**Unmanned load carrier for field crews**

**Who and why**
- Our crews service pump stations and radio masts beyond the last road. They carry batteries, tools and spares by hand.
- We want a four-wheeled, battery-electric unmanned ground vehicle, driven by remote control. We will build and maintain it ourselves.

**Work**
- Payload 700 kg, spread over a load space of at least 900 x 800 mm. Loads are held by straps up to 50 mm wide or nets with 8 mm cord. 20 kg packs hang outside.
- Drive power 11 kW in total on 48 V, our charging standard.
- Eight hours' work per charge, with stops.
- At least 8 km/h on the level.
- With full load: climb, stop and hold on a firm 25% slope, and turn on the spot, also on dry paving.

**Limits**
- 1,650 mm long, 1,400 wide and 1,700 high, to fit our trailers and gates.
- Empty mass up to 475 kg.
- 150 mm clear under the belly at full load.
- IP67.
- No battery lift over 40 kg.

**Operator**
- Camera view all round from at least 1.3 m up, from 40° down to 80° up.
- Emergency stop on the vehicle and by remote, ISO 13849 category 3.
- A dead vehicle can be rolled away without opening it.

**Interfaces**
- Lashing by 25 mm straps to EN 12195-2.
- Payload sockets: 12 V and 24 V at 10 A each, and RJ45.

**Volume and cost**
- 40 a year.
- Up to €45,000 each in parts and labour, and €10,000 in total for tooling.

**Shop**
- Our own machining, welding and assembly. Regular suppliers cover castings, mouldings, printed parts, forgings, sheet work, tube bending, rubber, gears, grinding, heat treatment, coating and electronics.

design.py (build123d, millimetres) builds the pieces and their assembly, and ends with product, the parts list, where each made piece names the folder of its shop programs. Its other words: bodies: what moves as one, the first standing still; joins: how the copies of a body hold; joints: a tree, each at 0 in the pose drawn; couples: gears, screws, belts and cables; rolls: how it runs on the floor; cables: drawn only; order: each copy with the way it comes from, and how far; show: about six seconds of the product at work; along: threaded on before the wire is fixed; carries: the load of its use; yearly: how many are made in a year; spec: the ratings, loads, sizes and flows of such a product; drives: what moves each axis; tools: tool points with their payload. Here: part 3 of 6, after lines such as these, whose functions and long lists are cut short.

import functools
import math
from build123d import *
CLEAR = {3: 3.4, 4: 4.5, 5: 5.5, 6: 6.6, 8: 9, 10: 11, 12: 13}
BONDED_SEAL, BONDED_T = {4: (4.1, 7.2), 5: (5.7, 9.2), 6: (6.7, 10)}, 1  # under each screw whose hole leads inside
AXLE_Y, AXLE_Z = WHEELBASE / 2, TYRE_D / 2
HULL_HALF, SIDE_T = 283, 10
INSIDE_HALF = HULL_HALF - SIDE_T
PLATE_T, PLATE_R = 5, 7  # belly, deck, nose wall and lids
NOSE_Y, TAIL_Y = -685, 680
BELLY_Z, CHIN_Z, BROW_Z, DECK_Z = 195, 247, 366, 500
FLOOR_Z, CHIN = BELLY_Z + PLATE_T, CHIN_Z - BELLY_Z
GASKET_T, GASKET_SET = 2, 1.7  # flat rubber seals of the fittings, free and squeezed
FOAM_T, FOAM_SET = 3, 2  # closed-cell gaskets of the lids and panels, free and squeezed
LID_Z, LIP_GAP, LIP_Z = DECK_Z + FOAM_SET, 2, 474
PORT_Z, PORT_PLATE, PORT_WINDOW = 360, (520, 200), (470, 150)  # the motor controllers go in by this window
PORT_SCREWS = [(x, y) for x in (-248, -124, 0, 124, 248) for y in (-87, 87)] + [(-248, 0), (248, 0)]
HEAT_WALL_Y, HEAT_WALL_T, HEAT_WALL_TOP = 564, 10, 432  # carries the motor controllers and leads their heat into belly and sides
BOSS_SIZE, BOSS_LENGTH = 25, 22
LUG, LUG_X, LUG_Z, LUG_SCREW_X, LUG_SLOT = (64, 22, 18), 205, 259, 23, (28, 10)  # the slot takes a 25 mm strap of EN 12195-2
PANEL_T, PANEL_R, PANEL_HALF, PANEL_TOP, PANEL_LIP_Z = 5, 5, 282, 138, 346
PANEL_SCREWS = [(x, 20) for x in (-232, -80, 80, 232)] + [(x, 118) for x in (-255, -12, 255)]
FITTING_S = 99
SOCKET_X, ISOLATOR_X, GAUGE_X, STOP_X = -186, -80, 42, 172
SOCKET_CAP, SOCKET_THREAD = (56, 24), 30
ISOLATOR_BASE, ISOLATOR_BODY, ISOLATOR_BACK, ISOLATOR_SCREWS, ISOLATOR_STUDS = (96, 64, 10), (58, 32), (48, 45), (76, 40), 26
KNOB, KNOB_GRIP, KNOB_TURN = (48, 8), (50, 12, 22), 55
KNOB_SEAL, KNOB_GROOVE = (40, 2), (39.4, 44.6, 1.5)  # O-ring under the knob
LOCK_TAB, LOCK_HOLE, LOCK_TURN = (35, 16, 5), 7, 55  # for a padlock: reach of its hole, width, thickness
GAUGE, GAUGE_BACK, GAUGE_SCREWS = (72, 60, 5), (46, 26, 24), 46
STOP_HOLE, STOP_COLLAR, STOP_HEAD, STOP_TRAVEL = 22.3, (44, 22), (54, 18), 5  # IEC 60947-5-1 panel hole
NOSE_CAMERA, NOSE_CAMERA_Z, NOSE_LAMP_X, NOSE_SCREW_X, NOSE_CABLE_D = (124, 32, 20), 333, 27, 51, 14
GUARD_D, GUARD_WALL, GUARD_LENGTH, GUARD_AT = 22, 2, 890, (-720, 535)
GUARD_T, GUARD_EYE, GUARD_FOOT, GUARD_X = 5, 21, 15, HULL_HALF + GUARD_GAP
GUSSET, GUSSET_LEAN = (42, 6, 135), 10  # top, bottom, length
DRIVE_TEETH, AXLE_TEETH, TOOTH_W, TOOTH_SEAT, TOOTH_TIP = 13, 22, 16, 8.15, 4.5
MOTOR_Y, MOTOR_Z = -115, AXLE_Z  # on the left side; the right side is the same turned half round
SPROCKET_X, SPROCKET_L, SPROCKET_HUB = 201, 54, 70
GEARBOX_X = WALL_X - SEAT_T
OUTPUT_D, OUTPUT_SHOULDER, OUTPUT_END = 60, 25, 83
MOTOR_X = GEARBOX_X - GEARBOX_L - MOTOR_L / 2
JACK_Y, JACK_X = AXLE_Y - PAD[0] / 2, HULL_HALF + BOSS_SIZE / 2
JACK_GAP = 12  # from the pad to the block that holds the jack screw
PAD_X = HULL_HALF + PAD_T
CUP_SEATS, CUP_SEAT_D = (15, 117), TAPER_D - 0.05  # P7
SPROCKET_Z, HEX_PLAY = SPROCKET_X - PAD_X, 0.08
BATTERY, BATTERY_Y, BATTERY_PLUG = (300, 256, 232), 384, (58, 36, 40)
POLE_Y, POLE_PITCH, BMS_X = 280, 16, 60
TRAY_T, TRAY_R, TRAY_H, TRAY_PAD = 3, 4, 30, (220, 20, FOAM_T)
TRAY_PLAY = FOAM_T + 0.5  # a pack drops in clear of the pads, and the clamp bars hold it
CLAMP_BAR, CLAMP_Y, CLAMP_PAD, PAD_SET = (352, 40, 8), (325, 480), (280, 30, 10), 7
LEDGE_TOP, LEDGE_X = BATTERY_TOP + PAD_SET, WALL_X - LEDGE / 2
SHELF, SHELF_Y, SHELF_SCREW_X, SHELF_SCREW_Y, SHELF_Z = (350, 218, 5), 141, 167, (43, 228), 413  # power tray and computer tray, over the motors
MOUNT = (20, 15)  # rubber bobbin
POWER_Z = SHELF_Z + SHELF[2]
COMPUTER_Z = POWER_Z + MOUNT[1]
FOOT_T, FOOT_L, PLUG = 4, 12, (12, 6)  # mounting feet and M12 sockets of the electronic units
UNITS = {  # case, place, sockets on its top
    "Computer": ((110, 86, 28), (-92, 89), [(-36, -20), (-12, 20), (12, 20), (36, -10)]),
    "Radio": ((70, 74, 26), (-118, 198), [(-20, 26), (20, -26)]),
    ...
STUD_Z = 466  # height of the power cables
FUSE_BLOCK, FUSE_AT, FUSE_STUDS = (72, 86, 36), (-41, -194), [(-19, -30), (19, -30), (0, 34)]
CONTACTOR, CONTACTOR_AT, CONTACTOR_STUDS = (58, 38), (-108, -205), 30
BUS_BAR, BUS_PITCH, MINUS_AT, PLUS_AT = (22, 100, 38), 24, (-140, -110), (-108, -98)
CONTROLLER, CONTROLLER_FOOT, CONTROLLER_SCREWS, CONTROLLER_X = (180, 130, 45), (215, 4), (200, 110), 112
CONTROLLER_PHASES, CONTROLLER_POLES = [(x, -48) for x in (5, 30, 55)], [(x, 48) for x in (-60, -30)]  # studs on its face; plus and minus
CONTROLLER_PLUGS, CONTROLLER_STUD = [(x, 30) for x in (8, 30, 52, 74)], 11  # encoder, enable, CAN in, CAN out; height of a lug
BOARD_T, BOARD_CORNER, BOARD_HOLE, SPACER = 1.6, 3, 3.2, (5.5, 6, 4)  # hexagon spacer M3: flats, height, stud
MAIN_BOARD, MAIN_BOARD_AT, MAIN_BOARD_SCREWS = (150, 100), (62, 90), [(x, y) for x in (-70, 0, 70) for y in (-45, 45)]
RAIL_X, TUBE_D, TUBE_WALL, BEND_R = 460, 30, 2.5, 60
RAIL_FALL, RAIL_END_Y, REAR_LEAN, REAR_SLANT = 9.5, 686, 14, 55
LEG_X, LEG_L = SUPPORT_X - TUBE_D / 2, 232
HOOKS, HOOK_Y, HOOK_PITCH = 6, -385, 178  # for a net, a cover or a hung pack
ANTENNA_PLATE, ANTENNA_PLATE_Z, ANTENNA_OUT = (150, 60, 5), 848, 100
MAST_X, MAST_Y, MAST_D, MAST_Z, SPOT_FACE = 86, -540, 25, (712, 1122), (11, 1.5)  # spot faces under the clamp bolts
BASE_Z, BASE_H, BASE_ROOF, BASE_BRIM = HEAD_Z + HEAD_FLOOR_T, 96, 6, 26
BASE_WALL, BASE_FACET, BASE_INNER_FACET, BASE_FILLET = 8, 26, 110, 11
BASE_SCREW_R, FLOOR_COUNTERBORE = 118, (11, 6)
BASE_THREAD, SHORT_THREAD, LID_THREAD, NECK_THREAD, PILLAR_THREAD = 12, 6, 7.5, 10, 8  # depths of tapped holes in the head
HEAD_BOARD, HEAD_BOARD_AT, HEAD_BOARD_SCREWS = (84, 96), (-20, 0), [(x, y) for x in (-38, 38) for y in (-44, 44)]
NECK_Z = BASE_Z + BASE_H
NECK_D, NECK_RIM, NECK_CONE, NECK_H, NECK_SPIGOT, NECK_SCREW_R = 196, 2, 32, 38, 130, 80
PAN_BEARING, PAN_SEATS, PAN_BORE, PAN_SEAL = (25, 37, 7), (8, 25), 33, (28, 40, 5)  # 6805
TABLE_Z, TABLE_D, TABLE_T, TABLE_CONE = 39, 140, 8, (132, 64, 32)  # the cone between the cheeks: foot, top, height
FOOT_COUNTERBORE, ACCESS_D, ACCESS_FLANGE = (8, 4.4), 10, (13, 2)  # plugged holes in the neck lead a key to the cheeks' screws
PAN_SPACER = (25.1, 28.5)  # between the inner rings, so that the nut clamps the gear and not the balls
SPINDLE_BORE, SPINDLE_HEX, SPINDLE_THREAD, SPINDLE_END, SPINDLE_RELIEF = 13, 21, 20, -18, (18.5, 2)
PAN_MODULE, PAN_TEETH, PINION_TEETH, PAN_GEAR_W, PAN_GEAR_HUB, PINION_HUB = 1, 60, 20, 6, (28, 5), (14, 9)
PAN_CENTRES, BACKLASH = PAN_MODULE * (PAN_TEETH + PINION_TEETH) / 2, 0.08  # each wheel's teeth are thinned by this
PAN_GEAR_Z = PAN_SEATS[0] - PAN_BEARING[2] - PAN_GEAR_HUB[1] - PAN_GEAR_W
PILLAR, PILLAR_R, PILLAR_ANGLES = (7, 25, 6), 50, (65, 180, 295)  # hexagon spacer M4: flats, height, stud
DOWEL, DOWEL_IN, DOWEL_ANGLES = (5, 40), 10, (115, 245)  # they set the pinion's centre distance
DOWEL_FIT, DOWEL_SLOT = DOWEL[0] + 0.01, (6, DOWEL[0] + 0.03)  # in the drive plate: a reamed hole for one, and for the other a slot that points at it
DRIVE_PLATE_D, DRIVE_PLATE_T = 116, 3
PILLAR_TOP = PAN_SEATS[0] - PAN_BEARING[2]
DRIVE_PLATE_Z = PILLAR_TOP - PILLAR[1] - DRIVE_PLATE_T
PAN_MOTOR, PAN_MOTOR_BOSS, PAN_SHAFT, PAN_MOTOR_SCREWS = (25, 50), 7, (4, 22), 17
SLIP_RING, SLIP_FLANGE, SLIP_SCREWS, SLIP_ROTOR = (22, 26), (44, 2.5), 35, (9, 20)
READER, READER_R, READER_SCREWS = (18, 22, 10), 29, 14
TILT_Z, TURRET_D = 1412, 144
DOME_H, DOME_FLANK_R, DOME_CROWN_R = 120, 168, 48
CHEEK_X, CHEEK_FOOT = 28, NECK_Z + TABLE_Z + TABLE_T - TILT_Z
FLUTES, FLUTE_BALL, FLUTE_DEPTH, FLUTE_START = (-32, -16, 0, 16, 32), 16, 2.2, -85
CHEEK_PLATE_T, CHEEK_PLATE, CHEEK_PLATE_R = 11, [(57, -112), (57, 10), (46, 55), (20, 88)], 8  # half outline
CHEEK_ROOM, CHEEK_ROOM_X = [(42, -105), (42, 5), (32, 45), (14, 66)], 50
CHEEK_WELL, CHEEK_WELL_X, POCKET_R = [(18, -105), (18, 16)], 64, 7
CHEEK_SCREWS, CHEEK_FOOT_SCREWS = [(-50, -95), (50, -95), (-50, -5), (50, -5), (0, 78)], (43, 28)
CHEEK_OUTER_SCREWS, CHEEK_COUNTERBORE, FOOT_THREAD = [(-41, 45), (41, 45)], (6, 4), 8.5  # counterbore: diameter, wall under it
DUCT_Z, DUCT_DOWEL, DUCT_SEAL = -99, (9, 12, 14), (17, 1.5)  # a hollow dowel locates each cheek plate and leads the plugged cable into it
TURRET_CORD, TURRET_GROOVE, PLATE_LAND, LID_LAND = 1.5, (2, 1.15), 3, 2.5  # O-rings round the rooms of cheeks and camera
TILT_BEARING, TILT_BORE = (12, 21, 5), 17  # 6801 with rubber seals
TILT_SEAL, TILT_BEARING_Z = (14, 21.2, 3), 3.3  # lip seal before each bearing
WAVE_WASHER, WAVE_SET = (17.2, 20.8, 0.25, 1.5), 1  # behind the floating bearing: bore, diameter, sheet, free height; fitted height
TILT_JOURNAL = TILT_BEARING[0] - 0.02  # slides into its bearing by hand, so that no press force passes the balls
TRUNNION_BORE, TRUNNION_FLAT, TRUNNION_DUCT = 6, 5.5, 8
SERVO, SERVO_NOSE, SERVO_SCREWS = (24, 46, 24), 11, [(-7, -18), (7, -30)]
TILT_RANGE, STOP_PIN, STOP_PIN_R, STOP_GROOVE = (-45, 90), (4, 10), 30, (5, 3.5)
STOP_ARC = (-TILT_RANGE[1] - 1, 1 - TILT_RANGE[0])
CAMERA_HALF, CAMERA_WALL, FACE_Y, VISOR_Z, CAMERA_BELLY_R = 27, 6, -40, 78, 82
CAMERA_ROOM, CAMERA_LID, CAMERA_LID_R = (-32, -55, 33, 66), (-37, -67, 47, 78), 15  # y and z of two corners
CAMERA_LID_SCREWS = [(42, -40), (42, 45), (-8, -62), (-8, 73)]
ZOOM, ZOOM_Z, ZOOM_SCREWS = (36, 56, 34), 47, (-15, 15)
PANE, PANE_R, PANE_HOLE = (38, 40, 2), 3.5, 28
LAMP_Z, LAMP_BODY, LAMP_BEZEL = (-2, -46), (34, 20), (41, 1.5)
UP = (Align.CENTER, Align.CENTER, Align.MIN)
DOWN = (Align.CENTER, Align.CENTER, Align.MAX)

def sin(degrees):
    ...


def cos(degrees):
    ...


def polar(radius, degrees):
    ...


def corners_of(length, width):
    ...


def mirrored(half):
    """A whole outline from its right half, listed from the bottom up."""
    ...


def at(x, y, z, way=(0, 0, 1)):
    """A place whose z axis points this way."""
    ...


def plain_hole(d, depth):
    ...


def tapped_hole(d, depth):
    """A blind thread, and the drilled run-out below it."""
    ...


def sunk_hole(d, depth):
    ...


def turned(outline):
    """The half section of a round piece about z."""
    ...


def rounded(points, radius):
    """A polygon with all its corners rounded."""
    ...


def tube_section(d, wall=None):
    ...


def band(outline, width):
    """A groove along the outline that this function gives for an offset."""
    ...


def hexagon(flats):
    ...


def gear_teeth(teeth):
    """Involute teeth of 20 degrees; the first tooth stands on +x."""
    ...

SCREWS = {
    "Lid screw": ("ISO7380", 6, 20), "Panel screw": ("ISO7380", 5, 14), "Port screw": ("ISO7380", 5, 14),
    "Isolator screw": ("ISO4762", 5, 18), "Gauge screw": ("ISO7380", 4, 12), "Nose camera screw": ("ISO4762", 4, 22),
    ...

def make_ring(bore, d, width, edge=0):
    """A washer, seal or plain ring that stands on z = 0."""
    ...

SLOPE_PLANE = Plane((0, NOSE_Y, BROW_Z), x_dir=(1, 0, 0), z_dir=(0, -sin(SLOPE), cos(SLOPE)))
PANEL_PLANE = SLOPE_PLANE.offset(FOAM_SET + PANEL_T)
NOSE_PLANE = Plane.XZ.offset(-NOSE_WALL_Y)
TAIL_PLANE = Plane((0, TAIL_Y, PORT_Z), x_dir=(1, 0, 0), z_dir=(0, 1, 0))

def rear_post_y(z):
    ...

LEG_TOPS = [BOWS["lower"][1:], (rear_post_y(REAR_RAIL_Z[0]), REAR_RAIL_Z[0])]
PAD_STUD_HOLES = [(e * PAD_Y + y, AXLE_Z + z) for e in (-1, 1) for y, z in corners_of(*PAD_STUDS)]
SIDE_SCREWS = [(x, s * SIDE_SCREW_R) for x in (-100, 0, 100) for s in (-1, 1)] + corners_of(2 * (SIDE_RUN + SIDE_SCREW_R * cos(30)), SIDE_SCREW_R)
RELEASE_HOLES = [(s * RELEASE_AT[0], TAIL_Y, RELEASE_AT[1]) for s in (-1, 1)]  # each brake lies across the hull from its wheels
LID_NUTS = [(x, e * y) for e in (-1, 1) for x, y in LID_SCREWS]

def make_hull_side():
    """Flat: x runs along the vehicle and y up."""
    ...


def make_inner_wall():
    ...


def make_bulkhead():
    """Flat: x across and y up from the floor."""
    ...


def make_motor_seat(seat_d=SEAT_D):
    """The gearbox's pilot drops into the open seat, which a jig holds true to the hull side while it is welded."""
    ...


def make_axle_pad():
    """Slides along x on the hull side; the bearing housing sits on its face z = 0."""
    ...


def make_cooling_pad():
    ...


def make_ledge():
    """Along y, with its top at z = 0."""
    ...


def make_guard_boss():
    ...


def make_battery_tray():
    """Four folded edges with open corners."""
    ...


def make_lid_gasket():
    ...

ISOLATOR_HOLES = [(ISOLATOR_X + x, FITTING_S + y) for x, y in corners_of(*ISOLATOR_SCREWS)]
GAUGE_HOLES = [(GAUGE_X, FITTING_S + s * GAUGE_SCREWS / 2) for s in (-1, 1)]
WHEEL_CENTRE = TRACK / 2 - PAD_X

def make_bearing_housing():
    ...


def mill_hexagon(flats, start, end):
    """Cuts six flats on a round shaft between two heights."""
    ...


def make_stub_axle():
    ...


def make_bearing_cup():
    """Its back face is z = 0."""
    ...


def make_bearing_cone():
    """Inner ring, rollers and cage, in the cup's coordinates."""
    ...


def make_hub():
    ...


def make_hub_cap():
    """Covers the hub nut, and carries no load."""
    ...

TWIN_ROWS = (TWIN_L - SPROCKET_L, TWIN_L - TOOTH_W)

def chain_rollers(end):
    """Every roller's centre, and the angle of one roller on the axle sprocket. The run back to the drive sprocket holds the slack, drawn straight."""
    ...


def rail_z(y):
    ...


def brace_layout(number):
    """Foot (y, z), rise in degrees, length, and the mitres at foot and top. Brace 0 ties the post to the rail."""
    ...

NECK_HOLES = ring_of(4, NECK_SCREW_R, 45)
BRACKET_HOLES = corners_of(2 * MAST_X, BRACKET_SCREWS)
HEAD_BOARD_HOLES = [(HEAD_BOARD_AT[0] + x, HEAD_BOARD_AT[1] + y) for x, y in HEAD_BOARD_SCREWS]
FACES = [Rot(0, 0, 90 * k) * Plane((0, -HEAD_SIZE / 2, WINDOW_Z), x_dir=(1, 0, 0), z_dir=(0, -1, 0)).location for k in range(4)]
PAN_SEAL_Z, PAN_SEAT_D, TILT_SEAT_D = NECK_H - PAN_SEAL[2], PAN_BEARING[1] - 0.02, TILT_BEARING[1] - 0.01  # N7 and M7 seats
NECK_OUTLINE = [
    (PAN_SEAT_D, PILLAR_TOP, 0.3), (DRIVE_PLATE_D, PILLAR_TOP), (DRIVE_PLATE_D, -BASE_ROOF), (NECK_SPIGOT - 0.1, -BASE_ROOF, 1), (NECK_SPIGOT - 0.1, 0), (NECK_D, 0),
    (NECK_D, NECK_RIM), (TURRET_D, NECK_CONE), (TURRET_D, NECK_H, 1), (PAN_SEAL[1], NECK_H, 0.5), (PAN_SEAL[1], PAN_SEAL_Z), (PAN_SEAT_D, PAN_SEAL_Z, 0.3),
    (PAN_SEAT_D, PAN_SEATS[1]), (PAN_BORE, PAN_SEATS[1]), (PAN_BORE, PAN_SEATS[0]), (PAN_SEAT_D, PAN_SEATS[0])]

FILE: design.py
PILLAR_HOLES, DOWEL_HOLES = ([polar(PILLAR_R, a) for a in angles] for angles in (PILLAR_ANGLES, DOWEL_ANGLES))
FOOT_HOLES = corners_of(2 * CHEEK_FOOT_SCREWS[0], 2 * CHEEK_FOOT_SCREWS[1])
PAN_SPACER_L = PAN_SEATS[1] - PAN_SEATS[0]
PAN_SPACER_OUTLINE = [(PAN_SPACER[0], 0), (PAN_SPACER[1], 0, 0.3), (PAN_SPACER[1], PAN_SPACER_L, 0.3), (PAN_SPACER[0], PAN_SPACER_L)]


def make_neck():
    with BuildPart() as neck:
        revolve(turned(NECK_OUTLINE), axis=Axis.Z)
        with Locations(*(at(x, y, 0, (0, 0, -1)) for x, y in NECK_HOLES)):
            tapped_hole(5, NECK_THREAD)
        with Locations(*(at(x, y, PILLAR_TOP, (0, 0, -1)) for x, y in PILLAR_HOLES)):
            tapped_hole(4, PILLAR_THREAD)
        with Locations(*(at(x, y, PILLAR_TOP, (0, 0, -1)) for x, y in DOWEL_HOLES)):
            plain_hole(DOWEL[0] - 0.02, DOWEL_IN + 2)
        with Locations(*FOOT_HOLES):
            Hole(ACCESS_D / 2)
    return neck.part


def make_access_plug():
    """Rubber; it fills its hole, so that no water stands there."""
    (flange, height), top = ACCESS_FLANGE, NECK_H - PILLAR_TOP - 0.5
    with BuildPart() as plug:
        revolve(turned([(0, -height), (flange, -height, 0.5), (flange, 0), (ACCESS_D + 0.3, 0), (ACCESS_D + 0.3, top, 1), (0, top)]), axis=Axis.Z)
    return plug.part


def make_pan_spacer():
    with BuildPart() as spacer:
        revolve(turned(PAN_SPACER_OUTLINE), axis=Axis.Z)
    return spacer.part


TABLE_TOP = TABLE_Z + TABLE_T
DUCT_D, DUCT_H = DUCT_DOWEL[1], TILT_Z + DUCT_Z - NECK_Z
SPINDLE_D, SPINDLE_TOP = PAN_BEARING[0] + 0.005, DUCT_H + DUCT_D / 2 + 1
SPINDLE_SHOULDER, SPINDLE_NECK = PAN_SEATS[1] + PAN_BEARING[2], PAN_GEAR_Z + 0.5
TURNTABLE_OUTLINE = [
    (SPINDLE_BORE, SPINDLE_END, 0.3), (SPINDLE_THREAD, SPINDLE_END, 0.7), (SPINDLE_THREAD, SPINDLE_NECK), (SPINDLE_D, SPINDLE_NECK, 0.5), (SPINDLE_D, SPINDLE_SHOULDER),
    (PAN_SEAL[0], SPINDLE_SHOULDER), (PAN_SEAL[0], TABLE_Z), (TABLE_D, TABLE_Z, 0.5), (TABLE_D, TABLE_TOP, 0.5), (TABLE_CONE[0], TABLE_TOP),
    (TABLE_CONE[1], TABLE_TOP + TABLE_CONE[2]), (0, TABLE_TOP + TABLE_CONE[2]), (0, SPINDLE_TOP), (SPINDLE_BORE, SPINDLE_TOP)]


def make_turntable():
    """The hollow pan spindle and the disc that carries the cheeks, which lie against two flats of its cone."""
    with BuildPart() as table:
        revolve(turned(TURNTABLE_OUTLINE), axis=Axis.Z)
        mill_hexagon(SPINDLE_HEX - HEX_PLAY, SPINDLE_NECK, PILLAR_TOP + 0.5)
        with Locations((0, 0, SPINDLE_NECK - SPINDLE_RELIEF[1])):
            add(make_ring(SPINDLE_RELIEF[0], SPINDLE_D, SPINDLE_RELIEF[1]), mode=Mode.SUBTRACT)
        with Locations((0, 0, TABLE_TOP)):
            with PolarLocations(CHEEK_X, 2):
                Box(TABLE_D, TABLE_D, TABLE_CONE[2], align=(Align.MIN, Align.CENTER, Align.MIN), mode=Mode.SUBTRACT)
        with Locations(*(at(x, y, TABLE_Z, (0, 0, -1)) for x, y in FOOT_HOLES)):
            CounterBoreHole(CLEAR[4] / 2, FOOT_COUNTERBORE[0] / 2, FOOT_COUNTERBORE[1])
        with Locations(at(0, 0, DUCT_H, (1, 0, 0))):
            Hole(DUCT_D / 2 - 0.01)
    return table.part


PAN_GEAR_TIP, PINION_TIP = (PAN_MODULE * (teeth + 2) for teeth in (PAN_TEETH, PINION_TEETH))
PAN_GEAR_L, PINION_L = PAN_GEAR_W + PAN_GEAR_HUB[1], PAN_GEAR_W + PINION_HUB[1]
PAN_GEAR_OUTLINE = [(SPINDLE_HEX, 0), (PAN_GEAR_TIP, 0), (PAN_GEAR_TIP, PAN_GEAR_W), (PAN_GEAR_HUB[0], PAN_GEAR_W), (PAN_GEAR_HUB[0], PAN_GEAR_L), (SPINDLE_HEX, PAN_GEAR_L)]
PINION_OUTLINE = [(PAN_SHAFT[0], -PINION_HUB[1]), (PINION_HUB[0], -PINION_HUB[1], 0.5), (PINION_HUB[0], 0), (PINION_TIP, 0), (PINION_TIP, PAN_GEAR_W), (PAN_SHAFT[0], PAN_GEAR_W)]


def make_pan_gear():
    with BuildPart() as gear:
        extrude(gear_teeth(PAN_TEETH), amount=PAN_GEAR_W, dir=(0, 0, 1))
        Cylinder(PAN_GEAR_HUB[0] / 2, PAN_GEAR_L, align=UP)
        with BuildSketch():
            hexagon(SPINDLE_HEX)
        extrude(amount=PAN_GEAR_L, mode=Mode.SUBTRACT)
    return gear.part


def make_pan_pinion():
    with BuildPart() as pinion:
        extrude(gear_teeth(PINION_TEETH), amount=PAN_GEAR_W, dir=(0, 0, 1))
        revolve(turned([(0, -PINION_HUB[1]), *PINION_OUTLINE[1:3], (0, 0)]), axis=Axis.Z)
        Hole(PAN_SHAFT[0] / 2)
        with Locations(at(PINION_HUB[0] / 2, 0, -PINION_HUB[1] / 2, (1, 0, 0))):
            plain_hole(3, PINION_HUB[0] / 2)
    return pinion.part


def make_set_screw():
    with BuildPart() as screw:
        revolve(turned([(0, -4), (3, -4, 0.35), (3, 0), (0, 0)]), axis=Axis.Z)
        with BuildSketch():
            hexagon(1.5)
        extrude(amount=-1.5, mode=Mode.SUBTRACT)
    return screw.part


PAN_MOTOR_HOLES = [(PAN_CENTRES, s * PAN_MOTOR_SCREWS / 2) for s in (-1, 1)]
SLIP_HOLES = [(0, s * SLIP_SCREWS / 2) for s in (-1, 1)]
READER_HOLES = [(-READER_R, s * READER_SCREWS / 2) for s in (-1, 1)]


def drive_plate_blank():
    """Without the seats for the motor and the dowels."""
    with BuildPart() as plate:
        with BuildSketch():
            Circle(DRIVE_PLATE_D / 2)
            for x, y in FOOT_HOLES:
                SlotCenterPoint((2 * x, 2 * y), (x, y), ACCESS_FLANGE[0] + 1, mode=Mode.SUBTRACT)
        extrude(amount=DRIVE_PLATE_T)
        for places, d in (([(0, 0)], SPINDLE_BORE + 2), (PILLAR_HOLES, CLEAR[4]), (SLIP_HOLES, 3), (READER_HOLES, CLEAR[3])):
            with Locations(*places):
                Hole(d / 2)
        with Locations(*((x, y, DRIVE_PLATE_T) for x, y in PAN_MOTOR_HOLES)):
            sunk_hole(3, DRIVE_PLATE_T)
    return plate.part


def dowel_slot():
    with BuildSketch() as slot:
        with Locations(DOWEL_HOLES[1]):
            SlotOverall(*DOWEL_SLOT, rotation=90)
    return slot.sketch


def make_drive_plate():
    """Carries the pan motor, the slip ring and the encoder's read head."""
    with BuildPart() as plate:
        add(drive_plate_blank())
        for place, d in (((PAN_CENTRES, 0), PAN_MOTOR_BOSS), (DOWEL_HOLES[0], DOWEL_FIT)):
            with Locations(place):
                Hole(d / 2)
        extrude(dowel_slot(), amount=DRIVE_PLATE_T, dir=(0, 0, 1), mode=Mode.SUBTRACT)
    return plate.part


def make_pan_motor():
    with BuildPart() as motor:
        revolve(turned([(0, -PAN_MOTOR[1]), (PAN_MOTOR[0], -PAN_MOTOR[1], 1), (PAN_MOTOR[0], 0), (PAN_MOTOR_BOSS - 0.05, 0), (PAN_MOTOR_BOSS - 0.05, 2.5),
                        (4.05, 2.5), (4.05, -6), (8, -6), (8, -8.1), (0, -8.1)]), axis=Axis.Z)
        with GridLocations(0, PAN_MOTOR_SCREWS, 1, 2):
            plain_hole(3, 5)
    return motor.part


def make_pan_motor_shaft():
    d, length = PAN_SHAFT
    with BuildPart() as shaft:
        revolve(turned([(0, -8.05), (7.9, -8.05), (7.9, -6.05), (d - 0.02, -6.05), (d - 0.02, length, 0.3), (0, length)]), axis=Axis.Z)
        with Locations((d / 2 - 0.5, 0, 5)):
            Box(d, d, length, align=(Align.MIN, Align.CENTER, Align.MIN), mode=Mode.SUBTRACT)
    return shaft.part


def make_slip_ring_stator():
    with BuildPart() as stator:
        revolve(turned([(0, -SLIP_RING[1]), (SLIP_RING[0], -SLIP_RING[1], 1), (SLIP_RING[0], -SLIP_FLANGE[1]), (SLIP_FLANGE[0], -SLIP_FLANGE[1]), (SLIP_FLANGE[0], 0),
                        (SPINDLE_BORE + 0.1, 0), (SPINDLE_BORE + 0.1, -18), (0, -18)]), axis=Axis.Z)
        with Locations(*SLIP_HOLES):
            Hole(CLEAR[3] / 2)
    return stator.part


def make_slip_ring_rotor():
    with BuildPart() as rotor:
        revolve(turned([(0, -17.9), (SPINDLE_BORE - 0.05, -17.9), (SPINDLE_BORE - 0.05, 0), (SLIP_ROTOR[0], 0), (*SLIP_ROTOR, 0.5), (0, SLIP_ROTOR[1])]), axis=Axis.Z)
    return rotor.part


def make_read_head():
    with BuildPart() as head:
        Box(*READER, align=UP)
        with Locations(*(at(0, y, 0, (0, 0, -1)) for _, y in READER_HOLES)):
            plain_hole(3, 7)
    return head.part


# ================================================================ turret
DOME_BLEND = math.degrees(math.asin((DOME_H - DOME_CROWN_R) / (DOME_FLANK_R - DOME_CROWN_R)))


def turret_section():
    """Half the turret's outline about z: a drum under a pointed dome."""
    x, z = polar(DOME_CROWN_R, DOME_BLEND)
    blend = (x, z + DOME_H - DOME_CROWN_R)
    with BuildSketch(Plane.XZ) as section:
        with BuildLine():
            Polyline((0, DOME_H), (0, CHEEK_FOOT), (TURRET_D / 2, CHEEK_FOOT), (TURRET_D / 2, 0))
            RadiusArc((TURRET_D / 2, 0), blend, -DOME_FLANK_R)
            RadiusArc(blend, (0, DOME_H), -DOME_CROWN_R)
        make_face()
    return section.sketch


FLUTE_R = TURRET_D / 2 + FLUTE_BALL / 2 - FLUTE_DEPTH
CHEEK_SEAT_X = CHEEK_X + CHEEK_PLATE_T + CHEEK_COUNTERBORE[1]

def make_cheek():
    """The fluted side of the turret beyond the slot, hollowed from its flat face."""
    with BuildPart() as flute:
        Sphere(FLUTE_BALL / 2)
        Cylinder(FLUTE_BALL / 2, DOME_H - FLUTE_START, align=UP)
    with BuildPart() as cheek:
        revolve(Rot(0, 0, 180) * turret_section(), axis=Axis.Z)
        split(bisect_by=Plane.YZ.offset(CHEEK_X))
        with Locations(*(Rot(0, 0, a) * Pos(FLUTE_R, 0, FLUTE_START) for a in FLUTES)):
            add(flute.part, mode=Mode.SUBTRACT)
        inside = Plane.YZ.offset(CHEEK_X)
        for half, radius, to in ((CHEEK_PLATE, CHEEK_PLATE_R, CHEEK_X + CHEEK_PLATE_T), (CHEEK_ROOM, POCKET_R, CHEEK_ROOM_X), (CHEEK_WELL, POCKET_R, CHEEK_WELL_X)):
            extrude(inside * rounded(mirrored(half), radius), amount=to - CHEEK_X, dir=(1, 0, 0), mode=Mode.SUBTRACT)
        with Locations(*(at(CHEEK_X + CHEEK_PLATE_T, y, z, (-1, 0, 0)) for y, z in CHEEK_SCREWS)):
            tapped_hole(3, SHORT_THREAD)
        with Locations(*(at(x, y, CHEEK_FOOT, (0, 0, -1)) for x, y in FOOT_HOLES if x > 0)):
            tapped_hole(4, FOOT_THREAD)
        with Locations(*(at(TURRET_D / 2, y, z, (1, 0, 0)) for y, z in CHEEK_OUTER_SCREWS)):
            CounterBoreHole(CLEAR[3] / 2, CHEEK_COUNTERBORE[0] / 2, TURRET_D / 2 - CHEEK_SEAT_X)
    return cheek.part


def stop_groove():
    """The track of the tilt stop pin, seen from the slot."""
    with BuildLine() as track:
        CenterArc((0, 0), STOP_PIN_R, STOP_ARC[0], STOP_ARC[1] - STOP_ARC[0])
    with BuildSketch() as groove:
        SlotArc(track.line.edge(), STOP_GROOVE[0])
    return groove.sketch


def seal_outline(room, land):
    """The middle line of the O-ring round a room, or a line beside it."""
    with BuildSketch() as outline:
        add(rounded(room, POCKET_R))
        offset(amount=land)
    return outline.sketch


def plate_seal_outline(grown=0):
    return seal_outline(mirrored(CHEEK_ROOM), PLATE_LAND + grown)


def tilt_seat(driven):
    """Diameter and depth: the servo's bearing is pressed home, and the other slides on a wave washer."""
    depth = TILT_BEARING_Z + TILT_BEARING[2]
    return (TILT_SEAT_D, depth) if driven else (TILT_BEARING[1] + 0.01, depth + WAVE_SET)


def make_cheek_plate(driven):
    """Closes a cheek and holds a tilt bearing and its seal; its face to the slot is z = 0, and y is up."""
    with BuildPart() as plate:
        extrude(rounded(mirrored([(x - 0.1, y - math.copysign(0.1, y)) for x, y in CHEEK_PLATE]), CHEEK_PLATE_R), amount=CHEEK_PLATE_T, dir=(0, 0, -1))
        extrude(Pos(0, 0, -CHEEK_PLATE_T) * band(plate_seal_outline, TURRET_GROOVE[0]), amount=TURRET_GROOVE[1], dir=(0, 0, 1), mode=Mode.SUBTRACT)
        plain_hole(*tilt_seat(driven))
        Hole(TILT_BORE / 2)
        with Locations((0, DUCT_Z)):
            CounterBoreHole(DUCT_D / 2 + 0.01, DUCT_SEAL[0] / 2, DUCT_SEAL[1])
        with Locations(*CHEEK_SCREWS, *(SERVO_SCREWS if driven else [])):
            sunk_hole(3, CHEEK_PLATE_T)
        with Locations(*(at(x, y, -CHEEK_PLATE_T, (0, 0, -1)) for x, y in CHEEK_OUTER_SCREWS)):
            tapped_hole(3, SHORT_THREAD)
        if not driven:
            extrude(stop_groove(), amount=STOP_GROOVE[1], dir=(0, 0, -1), mode=Mode.SUBTRACT)
    return plate.part


def make_wave_washer():
    """A bowed spring washer, drawn free."""
    bore, d, sheet, height = WAVE_WASHER
    with BuildPart() as washer:
        with BuildSketch(Plane.XZ):
            with BuildLine():
                for z in (0, sheet):
                    ThreePointArc((-d / 2 - 0.2, z), (0, z + height - sheet), (d / 2 + 0.2, z))
                for x in (-d / 2 - 0.2, d / 2 + 0.2):
                    Line((x, 0), (x, sheet))
            make_face()
        extrude(amount=d, both=True)
        extrude(tube_section(d, (d - bore) / 2), amount=2 * height, both=True, mode=Mode.INTERSECT)
    return washer.part


def box_corners(y0, z0, y1, z1):
    return [(y0, z0), (y1, z0), (y1, z1), (y0, z1)]


def camera_profile():
    """The tilting body from the side: a flat face under a visor, and a round belly."""
    with BuildSketch() as profile:
        Circle(CAMERA_BELLY_R)
        Polygon(*box_corners(-TURRET_D, 0, TURRET_D, DOME_H + 1))
        add(rounded(box_corners(-2 * TURRET_D, -DOME_H, FACE_Y, VISOR_Z), POCKET_R), mode=Mode.SUBTRACT)
    return profile.sketch


def make_camera_body():
    """The middle slice of the turret; the room for the camera opens to +x."""
    inner = CAMERA_HALF - CAMERA_WALL
    with BuildPart() as body:
        revolve(turret_section(), axis=Axis.Z)
        extrude(Plane.YZ * camera_profile(), amount=CAMERA_HALF, both=True, mode=Mode.INTERSECT)
        extrude(Plane.YZ.offset(inner) * rounded(box_corners(*CAMERA_LID), CAMERA_LID_R), amount=CAMERA_WALL, dir=(1, 0, 0), mode=Mode.SUBTRACT)
        extrude(Plane.YZ * rounded(box_corners(*CAMERA_ROOM), POCKET_R), amount=inner, both=True, mode=Mode.SUBTRACT)
        with Locations(*(at(inner, y, z, (1, 0, 0)) for y, z in CAMERA_LID_SCREWS)):
            tapped_hole(3, LID_THREAD)
        with Locations(at(-CAMERA_HALF, 0, 0, (-1, 0, 0))):
            plain_hole(TILT_BEARING[0], CAMERA_WALL)
        with Locations(at(-CAMERA_HALF, STOP_PIN_R, 0, (-1, 0, 0))):
            plain_hole(STOP_PIN[0] - 0.02, CAMERA_WALL)
        with Locations(*(at(-CAMERA_HALF, y, ZOOM_Z, (-1, 0, 0)) for y in ZOOM_SCREWS)):
            sunk_hole(3, CAMERA_WALL)
        with BuildSketch(Plane.XZ.offset(-FACE_Y)):
            with Locations((0, ZOOM_Z)):
                RectangleRounded(PANE[0] + 0.4, PANE[1] + 0.4, PANE_R)
        extrude(amount=-PANE[2], mode=Mode.SUBTRACT)
        with Locations(at(0, FACE_Y, ZOOM_Z, (0, -1, 0))):
            plain_hole(PANE_HOLE, CAMERA_ROOM[0] - FACE_Y + 0.5)
        with Locations(*(at(0, FACE_Y, z, (0, -1, 0)) for z in LAMP_Z)):
            plain_hole(*LAMP_BODY)
    return body.part


def lid_seal_outline(grown=0):
    return seal_outline(box_corners(*CAMERA_ROOM), LID_LAND + grown)


def make_camera_lid():
    """Its outer face is z = 0; x runs to the rear and y up."""
    y0, z0, y1, z1 = CAMERA_LID
    with BuildPart() as lid:
        extrude(rounded(box_corners(y0 + 0.05, z0 + 0.05, y1 - 0.05, z1 - 0.05), CAMERA_LID_R), amount=CAMERA_WALL, dir=(0, 0, -1))
        extrude(Pos(0, 0, -CAMERA_WALL) * band(lid_seal_outline, TURRET_GROOVE[0]), amount=TURRET_GROOVE[1], dir=(0, 0, 1), mode=Mode.SUBTRACT)
        Hole(TILT_BEARING[0] / 2)
        with Locations(*CAMERA_LID_SCREWS):
            sunk_hole(3, CAMERA_WALL)
    return lid.part


TRUNNION_GAP = CHEEK_X - CAMERA_HALF
TRUNNION_SHOULDER = TRUNNION_GAP + TILT_BEARING_Z
TRUNNION_END = TRUNNION_SHOULDER + TILT_BEARING[2] + 1
TRUNNION_SKIN = [  # press seat, land for the seal, journal
    (TILT_BEARING[0] + 0.04, -CAMERA_WALL, 0.5), (TILT_BEARING[0] + 0.04, 0), (TILT_SEAL[0], 0), (TILT_SEAL[0], TRUNNION_SHOULDER, 0.3),
    (TILT_JOURNAL, TRUNNION_SHOULDER), (TILT_JOURNAL, TRUNNION_END, 0.5)]
HOLLOW_TRUNNION_OUTLINE = [(TRUNNION_DUCT, -CAMERA_WALL, 0.5), *TRUNNION_SKIN, (TRUNNION_DUCT, TRUNNION_END, 0.5)]


def flatted(play):
    """The section of the tilt servo's shaft."""
    with BuildSketch() as section:
        Circle(TRUNNION_BORE / 2 - play)
        with Locations((TRUNNION_FLAT - TRUNNION_BORE / 2 - play, 0)):
            Rectangle(TRUNNION_BORE, TRUNNION_BORE, align=(Align.MIN, Align.CENTER), mode=Mode.SUBTRACT)
    return section.sketch


def make_trunnion():
    """Its bore takes the servo's shaft."""
    with BuildPart() as trunnion:
        revolve(turned([(0, -CAMERA_WALL), *TRUNNION_SKIN, (0, TRUNNION_END)]), axis=Axis.Z)
        extrude(flatted(0), amount=2 * TRUNNION_END, both=True, mode=Mode.SUBTRACT)
    return trunnion.part


def make_hollow_trunnion():
    """Its bore passes the camera's lead with its plug."""
    with BuildPart() as trunnion:
        revolve(turned(HOLLOW_TRUNNION_OUTLINE), axis=Axis.Z)
    return trunnion.part


def make_tilt_servo():
    """Its mounting face is z = 0, and its shaft lies on the z axis."""
    with BuildPart() as servo:
        with BuildSketch():
            with Locations((0, SERVO_NOSE - SERVO[1] / 2)):
                RectangleRounded(*SERVO[:2], 3)
        extrude(amount=-SERVO[2])
        revolve(turned([(0, -6.1), (10.1, -6.1), (10.1, -1.9), (TRUNNION_BORE + 0.1, -1.9), (TRUNNION_BORE + 0.1, 0), (0, 0)]), axis=Axis.Z, mode=Mode.SUBTRACT)
        with Locations(*SERVO_SCREWS):
            plain_hole(3, 6)
    return servo.part


def make_tilt_servo_shaft():
    with BuildPart() as shaft:
        revolve(turned([(0, -6), (10, -6), (10, -2), (TRUNNION_BORE, -2), (TRUNNION_BORE, 0), (0, 0)]), axis=Axis.Z)
        extrude(flatted(0.02), amount=CHEEK_PLATE_T + 2)
    return shaft.part


def make_zoom_camera():
    """In the camera body's coordinates, on its closed side."""
    wall = CAMERA_WALL - CAMERA_HALF
    with BuildPart() as camera:
        with Locations((0, 0, ZOOM_Z)):
            Box(*ZOOM)
        with Locations(at(0, -ZOOM[1] / 2, ZOOM_Z, (0, -1, 0))):
            Cylinder(PANE_HOLE / 2 - 1, 3, align=UP)
        with Locations(*(at(wall, y, ZOOM_Z, (-1, 0, 0)) for y in ZOOM_SCREWS)):
            Cylinder(4, 4, align=DOWN)
            plain_hole(3, 8)
    return camera.part


def make_zoom_pane():
    with BuildPart() as pane:
        with BuildSketch():
            RectangleRounded(*PANE[:2], PANE_R)
        extrude(amount=-PANE[2])
    return pane.part


def make_lamp_body():
    (d, depth), (bezel, rim) = LAMP_BODY, LAMP_BEZEL
    with BuildPart() as lamp:
        revolve(turned([(0, 2 - depth), (d - 0.1, 2 - depth, 1), (d - 0.1, 0), (bezel, 0), (bezel, rim, 0.5),
                        (d - 8, rim), (d - 8, 0.5), (d - 6, 0.5), (d - 6, -10), (0, -10)]), axis=Axis.Z)
    return lamp.part


def make_lamp_reflector():
    d = LAMP_BODY[0] - 6
    with BuildPart() as reflector:
        revolve(turned([(0, -10), (d, -10), (d, 0.5), (d - 2, 0.5), (10, -7), (8, -7), (6, -3), (0, -2)]), axis=Axis.Z)
    return reflector.part


# ================================================================ panel and nose fittings; each stands on its panel at z = 0
def make_charge_socket():
    d, height = SOCKET_CAP
    with BuildPart() as socket:
        revolve(turned([(0, -28), (SOCKET_THREAD, -28, 1), (SOCKET_THREAD, 0), (d - 6, 0), (d - 6, 5), (d, 5), (d, height, 3), (0, height)]), axis=Axis.Z)
        with Locations((0, 0, height)):
            Box(d - 12, 5, 3, align=UP)
    return socket.part


def make_isolator():
    (d, height), (back, depth) = ISOLATOR_BODY, ISOLATOR_BACK
    with BuildPart() as isolator:
        with BuildSketch():
            RectangleRounded(*ISOLATOR_BASE[:2], 14)
        extrude(amount=ISOLATOR_BASE[2])
        revolve(turned([(0, -depth), (back, -depth, 2), (back, 0), (d, 0), (d, height, 2), (0, height)]), axis=Axis.Z)
        with BuildSketch(Plane.XY.offset(height - LOCK_TAB[2] - 2)):
            tip = polar(LOCK_TAB[0], LOCK_TURN)
            SlotCenterPoint((tip[0] / 2, tip[1] / 2), tip, LOCK_TAB[1])
            with Locations(tip):
                Circle(LOCK_HOLE / 2, mode=Mode.SUBTRACT)
        extrude(amount=LOCK_TAB[2])
        with Locations((0, 0, height)):
            plain_hole(12.1, 15)
        with Locations((0, 0, height - KNOB_GROOVE[2])):
            add(make_ring(*KNOB_GROOVE), mode=Mode.SUBTRACT)
        with Locations(*((s * ISOLATOR_STUDS / 2, 0, -depth) for s in (-1, 1))):
            Cylinder(5, 20, align=DOWN)
        with Locations(*corners_of(*ISOLATOR_SCREWS)):
            Hole(CLEAR[5] / 2)
    return isolator.part


def make_isolator_knob():
    length, width, height = KNOB_GRIP
    with BuildPart() as knob:
        revolve(turned([(0, -14.9), (12, -14.9), (12, 0.1), (KNOB[0], 0.1), (*KNOB, 2), (0, KNOB[1])]), axis=Axis.Z)
        with BuildSketch(Plane.XZ):
            add(rounded([(-length / 2, 1), (length / 2, 1), (length / 2, KNOB[1] + height), (-length / 2, KNOB[1] + height / 2)], 4))
        extrude(amount=width / 2, both=True)
    return knob.part


def make_gauge():
    with BuildPart() as gauge:
        with BuildSketch():
            RectangleRounded(*GAUGE[:2], 4)
        extrude(amount=GAUGE[2])
        Box(*GAUGE_BACK, align=DOWN)
        with Locations((0, 0, GAUGE[2])):
            with GridLocations(GAUGE_BACK[0] / 2 + 3, 0, 2, 1):
                Box(GAUGE_BACK[0] / 2 - 3, GAUGE_BACK[1], 2, align=DOWN, mode=Mode.SUBTRACT)
        with GridLocations(0, GAUGE_SCREWS, 1, 2):
            Hole(CLEAR[4] / 2)
    return gauge.part


def make_stop_switch():
    d, height = STOP_COLLAR
    with BuildPart() as switch:
        revolve(turned([(0, -42), (20, -42), (20, -18), (22, -18), (22, 0), (d + 6, 0), (d + 6, 3), (d, 3), (d, height, 1), (18.1, height), (18.1, 4), (0, 4)]), axis=Axis.Z)
    return switch.part


def make_stop_head():
    """The mushroom, drawn released."""
    d, height = STOP_HEAD
    with BuildPart() as head:
        with BuildSketch(Plane.XZ):
            with BuildLine():
                Polyline((0, height), (0, 4 - STOP_COLLAR[1]), (9, 4 - STOP_COLLAR[1]), (9, 0), (d / 2, 0), (d / 2, height / 2))
                TangentArc((0, height), (d / 2, height / 2), tangent=(1, 0))
            make_face()
        revolve(axis=Axis.Z)
        fillet(head.edges().filter_by(GeomType.CIRCLE).filter_by(lambda e: e.radius > d / 2 - 1 and e.length > 3 * d), 3)
    return head.part


def make_nose_camera():
    with BuildPart() as camera:
        with BuildSketch():
            RectangleRounded(*NOSE_CAMERA[:2], 5)
        extrude(amount=NOSE_CAMERA[2])
        Cylinder(NOSE_CABLE_D / 2 - 0.5, 12, align=DOWN)
        with Locations((0, 0, NOSE_CAMERA[2])):
            plain_hole(20, 3)
            with GridLocations(2 * NOSE_LAMP_X, 0, 2, 1):
                plain_hole(17, 2)
            with GridLocations(2 * NOSE_SCREW_X, 0, 2, 1):
                CounterBoreHole(CLEAR[4] / 2, 4, 5)
    return camera.part


def make_flange_gasket(fitting):
    """The flat seal that comes with a flanged fitting."""
    flange, corner, opening, screws, d = {
        "Isolator": (ISOLATOR_BASE, 14, (ISOLATOR_BACK[0] + 1,), corners_of(*ISOLATOR_SCREWS), 5),
        "Gauge": (GAUGE, 4, GAUGE_BACK[:2], [(0, s * GAUGE_SCREWS / 2) for s in (-1, 1)], 4),
        "Camera": (NOSE_CAMERA, 5, (NOSE_CABLE_D,), [(s * NOSE_SCREW_X, 0) for s in (-1, 1)], 4)}[fitting]
    with BuildPart() as gasket:
        with BuildSketch():
            RectangleRounded(*flange[:2], corner)
            if len(opening) == 2:
                Rectangle(*opening, mode=Mode.SUBTRACT)
            else:
                Circle(opening[0] / 2, mode=Mode.SUBTRACT)
        extrude(amount=GASKET_T)
        with Locations(*screws):
            Hole(d / 2)
    return gasket.part


@functools.cache
def make_lens(d):
    with BuildPart() as lens:
        revolve(turned([(0, 0), (d, 0), (d, 2), (0.6 * d, 3.5), (0, 4)]), axis=Axis.Z)
    return lens.part


# ================================================================ batteries, trays and electronics
def make_battery():
    """Its centre line is the z axis; the two-pole plug, which is pulled to lift the pack out, stands near its -y end."""
    with BuildPart() as battery:
        Box(*BATTERY, align=UP)
        fillet(battery.edges(), 6)
        with Locations((0, POLE_Y - BATTERY_Y, BATTERY[2])):
            Box(*BATTERY_PLUG, align=UP)
            with Locations((-BMS_X, 0), (BMS_X, 0)):
                Cylinder(PLUG[0] / 2, PLUG[1], align=UP)
        with Locations((0, sum(CLAMP_Y) / 2 - BATTERY_Y, BATTERY[2])):  # recessed handles
            with GridLocations(BATTERY[0] * 0.7, 0, 2, 1):
                Box(50, 110, 25, align=DOWN, mode=Mode.SUBTRACT)
                Box(14, 110, 8, align=DOWN)
    return battery.part


def make_clamp_bar():
    with BuildPart() as bar:
        with BuildSketch():
            RectangleRounded(*CLAMP_BAR[:2], 3)
        extrude(amount=CLAMP_BAR[2])
        with GridLocations(2 * LEDGE_X, 0, 2, 1):
            Hole(CLEAR[6] / 2)
    return bar.part


def make_foam_pad(size):
    """Its glued face is z = 0."""
    with BuildPart() as pad:
        with BuildSketch():
            RectangleRounded(*size[:2], 3)
        extrude(amount=-size[2])
    return pad.part


def make_rubber_mount():
    with BuildPart() as mount:
        revolve(turned([(0, -6), (6, -6, 0.5), (6, 0), (MOUNT[0], 0), MOUNT, (6, MOUNT[1]), (6, MOUNT[1] - 8), (0, MOUNT[1] - 8)]), axis=Axis.Z)
    return mount.part


def foot_holes(length, width):
    """Two screws on a diagonal of a unit's feet."""
    return [(s * max(length / 2 - 10, 0), s * (width + FOOT_L) / 2) for s in (-1, 1)]


def add_feet(length, width):
    Box(length, width + 2 * FOOT_L, FOOT_T, align=UP)
    with Locations(*((x, y, FOOT_T) for x, y in foot_holes(length, width))):
        plain_hole(CLEAR[4], FOOT_T)


def make_unit(name):
    """A sealed case with ribbed sides, two feet and its sockets on top."""
    (length, width, height), _, sockets = UNITS[name]
    with BuildPart() as unit:
        with BuildSketch():
            RectangleRounded(length, width, 4)
        extrude(amount=height)
        with Locations(*((s * length / 2, 0, z) for s in (-1, 1) for z in range(8, height - 3, 6))):
            Box(6, width, 2.5, mode=Mode.SUBTRACT)
        add_feet(length, width)
        with Locations(*((x, y, height) for x, y in sockets)):
            Cylinder(PLUG[0] / 2, PLUG[1], align=UP)
    return unit.part


def add_studs(places, base):
    with Locations(*((x, y, base) for x, y in places)):
        Cylinder(7, STUD_Z - POWER_Z - base - 5, align=UP)
        Cylinder(4, STUD_Z - POWER_Z - base + 5, align=UP)


def make_fuse_block():
    with BuildPart() as block:
        Box(*FUSE_BLOCK, align=UP)
        add_feet(*FUSE_BLOCK[:2])
        add_studs(FUSE_STUDS, FUSE_BLOCK[2])
        with Locations(*((x, 0, FUSE_BLOCK[2]) for x, _ in FUSE_STUDS[:2])):
            Box(18, 30, 6, align=UP)
    return block.part


def make_contactor():
    d, height = CONTACTOR
    with BuildPart() as contactor:
        Cylinder(d / 2, height, align=UP)
        add_feet(20, d)
        add_studs([(0, s * CONTACTOR_STUDS / 2) for s in (-1, 1)], height)
        with Locations((19, 0, height)):
            Cylinder(PLUG[0] / 2, PLUG[1], align=UP)
    return contactor.part


BUS_STUDS = [(0, BUS_PITCH * (k - 1.5)) for k in range(4)]


def make_bus_bar():
    with BuildPart() as bar:
        Box(*BUS_BAR, align=UP)
        add_feet(*BUS_BAR[:2])
        add_studs(BUS_STUDS, BUS_BAR[2])
    return bar.part


def holes_under(size, place):
    return [(place[0] + x, place[1] + y) for x, y in foot_holes(*size[:2])]


POWER_UNITS = [name for name in UNITS if UNITS[name][1][1] < 0]
COMPUTER_UNITS = [name for name in UNITS if name not in POWER_UNITS]
POWER_HOLES = [hole for size, place in (*(UNITS[name][:2] for name in POWER_UNITS), (FUSE_BLOCK, FUSE_AT), ((20, CONTACTOR[0]), CONTACTOR_AT), (BUS_BAR, MINUS_AT),
                                        (BUS_BAR, PLUS_AT)) for hole in holes_under(size, place)]
COMPUTER_HOLES = [hole for name in COMPUTER_UNITS for hole in holes_under(*UNITS[name][:2])]
MAIN_BOARD_HOLES = [(MAIN_BOARD_AT[0] + x, MAIN_BOARD_AT[1] + y) for x, y in MAIN_BOARD_SCREWS]
SHELF_HOLES = {end: [(s * SHELF_SCREW_X, end * y) for s in (-1, 1) for y in SHELF_SCREW_Y] for end in (-1, 1)}


def make_tray(end):
    """The power tray over the front motor (-1) or the computer tray over the rear one (1); its top is z = 0."""
    with BuildPart() as tray:
        with BuildSketch():
            with Locations((0, end * SHELF_Y)):
                RectangleRounded(*SHELF[:2], 6)
        extrude(amount=-SHELF[2])
        for places, d in ((SHELF_HOLES[end], CLEAR[6]), *([(POWER_HOLES, 4)] if end < 0 else [(COMPUTER_HOLES, 4), (MAIN_BOARD_HOLES, 3)])):
            with Locations(*places):
                Hole(d / 2)
    return tray.part


def make_motor_controller():
    """Its base lies on the heat wall at z = 0, with y up; its studs and sockets face the window in the tail."""
    with BuildPart() as controller:
        Box(CONTROLLER_FOOT[0], CONTROLLER[1], CONTROLLER_FOOT[1], align=UP)
        Box(*CONTROLLER, align=UP)
        with Locations(*corners_of(*CONTROLLER_SCREWS)):
            Hole(CLEAR[6] / 2)
        with Locations((0, 0, CONTROLLER[2])):
            with Locations(*CONTROLLER_PHASES, *CONTROLLER_POLES, *CONTROLLER_PLUGS):
                Cylinder(PLUG[0] / 2 + 1, PLUG[1], align=UP)
            with Locations(*CONTROLLER_PHASES, *CONTROLLER_POLES):
                Cylinder(4, CONTROLLER_STUD + 5, align=UP)
    return controller.part


def make_board(size, screws):
    with BuildPart() as board:
        with BuildSketch():
            RectangleRounded(*size, BOARD_CORNER)
        extrude(amount=BOARD_T)
        with Locations(*screws):
            Hole(BOARD_HOLE / 2)
    return board.part


def make_vehicle_board():
    return make_board(MAIN_BOARD, MAIN_BOARD_SCREWS)


def make_head_board():
    return make_board(HEAD_BOARD, HEAD_BOARD_SCREWS)


# ================================================================ places
HALF_TURN, FLIP = Rot(0, 0, 180), Rot(180, 0, 0)
SIDES = [Location(), HALF_TURN]  # left, right
OUTWARD = Plane.YZ.location  # z across the vehicle, x to the rear, y up
TO_RIGHT, TO_LEFT, TO_NOSE, TO_TAIL, BELOW, ABOVE = (-1, 0, 0), (1, 0, 0), (0, -1, 0), (0, 1, 0), (0, 0, -1), (0, 0, 1)

# Four corners, in this order: left front, left rear, right rear, right front. End -1 has the short chain.
CORNERS = [(side, end) for side in SIDES for end in (-1, 1)]
PADS = [side * Pos(PAD_X, end * AXLE_Y, AXLE_Z) * OUTWARD for side, end in CORNERS]
AXLES = [pad * Rot(0, 0, chain_rollers(end)[1]) for pad, (_, end) in zip(PADS, CORNERS)]
SPROCKETS = [axle * (Pos(0, 0, SPROCKET_Z) if end < 0 else Pos(0, 0, SPROCKET_Z + SPROCKET_L) * FLIP) for axle, (_, end) in zip(AXLES, CORNERS)]
BEARINGS = [pad * seat for pad in PADS for seat in (Pos(0, 0, CUP_SEATS[0]) * FLIP, Pos(0, 0, CUP_SEATS[1]))]
TYRES = [Pos((pad * Pos(0, 0, WHEEL_CENTRE)).position) * OUTWARD for pad in PADS]
DRIVES = [side * Pos(GEARBOX_X, MOTOR_Y, MOTOR_Z) * OUTWARD for side in SIDES]
CHAINS = {end: [drive * Pos(0, 0, OUTPUT_SHOULDER + row + TOOTH_W / 2) for drive in DRIVES] for end, row in zip((-1, 1), TWIN_ROWS)}
JACKS = [side * Plane((JACK_X, end * (JACK_Y - JACK_GAP - BOSS_SIZE), AXLE_Z), x_dir=TO_LEFT, z_dir=(0, -end, 0)).location for side, end in CORNERS]
STUD_SEATS = [side * Pos(INSIDE_HALF, y, z) * OUTWARD for side in SIDES for y, z in PAD_STUD_HOLES]
SIDE_SEATS = [side * Pos(HULL_HALF, 0, AXLE_Z) * OUTWARD for side in SIDES]
COOLERS = [side * Pos(MOTOR_X, MOTOR_Y, FLOOR_Z) for side in SIDES]
HEAT_WALL = Plane((0, HEAT_WALL_Y, 0), x_dir=TO_RIGHT, z_dir=TO_TAIL).location
RELEASES = [at(*hole, TO_TAIL) for hole in RELEASE_HOLES]
CONTROLLERS = [HEAT_WALL * Pos(s * CONTROLLER_X, PORT_Z) for s in (1, -1)]  # each lies across the hull from its wheels
ENDS = [HALF_TURN, Location()]  # front, rear
TRAY_EDGES = [end * Pos(0, BATTERY_Y, FLOOR_Z + TRAY_H - TRAY_PAD[1] / 2) * Rot(0, 0, 90 * k) * Pos(BATTERY[k % 2] / 2 + TRAY_PLAY, 0) * OUTWARD for end in ENDS for k in range(4)]
CLAMP_BARS = [Pos(0, end * y, LEDGE_TOP) for end in (-1, 1) for y in CLAMP_Y]

PANEL, NOSE, TAIL = PANEL_PLANE.location, NOSE_PLANE.location, TAIL_PLANE.location
PORT_FACE = TAIL * Pos(0, 0, FOAM_SET + PLATE_T)
SOCKET, ISOLATOR, CHARGE_GAUGE, STOP = (PANEL * Pos(x, FITTING_S, GASKET_SET) for x in (SOCKET_X, ISOLATOR_X, GAUGE_X, STOP_X))
DRIVING_CAMERA = NOSE * Pos(0, NOSE_CAMERA_Z, GASKET_SET)
UNDER, BEHIND_PANEL = Pos(0, 0, -(GASKET_T + GASKET_SET) / 2), Pos(0, 0, -GASKET_SET - PANEL_T) * FLIP  # a fitting's gasket and nut
SQUEEZED = Pos(0, 0, (FOAM_SET - FOAM_T) / 2)
CAMERA_HOLES = [(-NOSE_SCREW_X, 0), (NOSE_SCREW_X, 0)]
LUGS = [Pos(s * LUG_X, NOSE_Y, LUG_Z) * Plane.XZ.location for s in (1, -1)]
GUSSETS = [Pos(s * GUARD_X, *GUARD_AT) * Rot(90 + GUSSET_LEAN, 0, 0) * Pos(0, -GUARD_D / 2) * Rot(0, 90 - 90 * s, 0) for s in (1, -1)]

FRAMES = [Pos(s * RAIL_X, 0, 0) for s in (1, -1)]
LEG_FEET = {s: [Pos(s * LEG_X, y, z - LEG_L) for y, z in LEG_TOPS] for s in (1, -1)}
HOOK_PLACES = [Pos(s * RAIL_X, y, rail_z(y)) * Rot(-RAIL_FALL, 0, 90 - 90 * s) for s in (1, -1) for y in (HOOK_Y + HOOK_PITCH * k for k in range(HOOKS))]
ANTENNA_ROOT = Pos(-RAIL_X, rear_post_y(ANTENNA_PLATE_Z), ANTENNA_PLATE_Z)
ANTENNA = ANTENNA_ROOT * Pos(-ANTENNA_OUT, 0, ANTENNA_PLATE[2] / 2)


def shim_places(points):
    """Inside both hull sides, with the slot to the rear."""
    return [Plane((s * INSIDE_HALF, y, z), x_dir=TO_TAIL, z_dir=(-s, 0, 0)).location for s in (1, -1) for y, z in points]


def brace_places(number):
    foot, rise = brace_layout(number)[:2]
    return [frame * Plane((0, *foot), x_dir=(0, -sin(rise), cos(rise)), z_dir=(0, cos(rise), sin(rise))).location for frame in FRAMES]


def across_rails(start, end):
    """Places for two tubes that run from (y, z) to (y, z) between rails."""
    return [Plane((s * LEG_X, *start), x_dir=(0, end[0] - start[0], end[1] - start[1]), z_dir=(1, 0, 0)).location for s in (1, -1)]


MASTS = [Pos(s * MAST_X, MAST_Y, 0) for s in (1, -1)]
HEAD = Pos(0, MAST_Y, BASE_Z)
BEZELS = [HEAD * face * Pos(0, 0, -BASE_WALL) for face in FACES]
NECK = Pos(0, MAST_Y, NECK_Z)
DRIVE_PLATE = NECK * Pos(0, 0, DRIVE_PLATE_Z)
PINION = NECK * Pos(PAN_CENTRES, 0, PAN_GEAR_Z) * Rot(0, 0, 180 / PINION_TEETH)
PAN_BEARINGS = [NECK * Pos(0, 0, z) for z in (PILLAR_TOP, PAN_SEATS[1])]
TURRET = Pos(0, MAST_Y, TILT_Z)
CHEEKS = [TURRET * side for side in SIDES]
CHEEK_PLATES = [cheek * Plane((CHEEK_X, 0, 0), x_dir=(0, -1, 0), z_dir=TO_RIGHT).location for cheek in CHEEKS]
TILT_SERVO = CHEEK_PLATES[0] * Pos(0, 0, -CHEEK_PLATE_T)
TRUNNIONS = [plate * Pos(0, 0, TRUNNION_GAP) * FLIP for plate in CHEEK_PLATES]
CAMERA_SIDE = TURRET * Pos(CAMERA_HALF, 0, 0) * OUTWARD
CAMERA_FACE = TURRET * Pos(0, FACE_Y, 0) * Plane.XZ.location
DUCTS = [plate * Pos(0, DUCT_Z) for plate in CHEEK_PLATES]
TILT_BEARINGS = [plate * Pos(0, 0, -TILT_BEARING_Z) * FLIP for plate in CHEEK_PLATES]
IN_GROOVE = Pos(0, 0, TURRET_GROOVE[1] / 2)
BOARD_SEATS = [Pos(x, y, COMPUTER_Z) for x, y in MAIN_BOARD_HOLES] + [HEAD * Pos(x, y) for x, y in HEAD_BOARD_HOLES]


def spread(places, points, z=0, flip=False):
    """Each point on each place, at height z; flipped, a screw's head is on the -z side."""
    return [place * Pos(x, y, z) * (FLIP if flip else Location()) for place in places for x, y in points]


CENTRE, HERE = [(0, 0)], [Location()]
SEALED = {  # where the bonded seals lie, each under a screw's head
    "Lid screw": spread(HERE, LID_NUTS, LID_Z + PLATE_T), "Bracket screw": spread([HEAD], BRACKET_HOLES, -FLOOR_COUNTERBORE[1]),
    "Panel screw": spread([PANEL], PANEL_SCREWS), "Port screw": spread([PORT_FACE], PORT_SCREWS), "Isolator screw": spread([PANEL], ISOLATOR_HOLES, GASKET_SET + ISOLATOR_BASE[2]),
    "Gauge screw": spread([PANEL], GAUGE_HOLES, GASKET_SET + GAUGE[2]), "Nose camera screw": spread([DRIVING_CAMERA], CAMERA_HOLES, NOSE_CAMERA[2] - 5),
    "Side cover screw": spread(SIDE_SEATS, SIDE_SCREWS, FOAM_SET + PLATE_T),
}
LIMITED = {"lid": spread(HERE, LID_NUTS, DECK_Z), "panel": spread([SLOPE_PLANE.location], PANEL_SCREWS), "port": spread([TAIL], PORT_SCREWS),
           "left": spread(SIDE_SEATS[:1], SIDE_SCREWS), "right": spread(SIDE_SEATS[1:], SIDE_SCREWS)}  # where the limiter rings lie
LIMITER_PLACES = [(cover, place) for cover, places in LIMITED.items() for place in places]

SEAL_PLACES = {d: [(name, place) for name, places in SEALED.items() if SCREWS[name][1] == d for place in places] for d in BONDED_SEAL}
ON_SEAL = Pos(0, 0, BONDED_T)

if __name__ == "__main__":
    hull_side, inner_wall, bulkhead, motor_seat, axle_pad = make_hull_side(), make_inner_wall(), make_bulkhead(), make_motor_seat(), make_axle_pad()
    cooling_pad, ledge, guard_boss, battery_tray, lid_gasket = make_cooling_pad(), make_ledge(), make_guard_boss(), make_battery_tray(), make_lid_gasket()
    housing, axle, cup, cone, hub, hub_cap = make_bearing_housing(), make_stub_axle(), make_bearing_cup(), make_bearing_cone(), make_hub(), make_hub_cap()
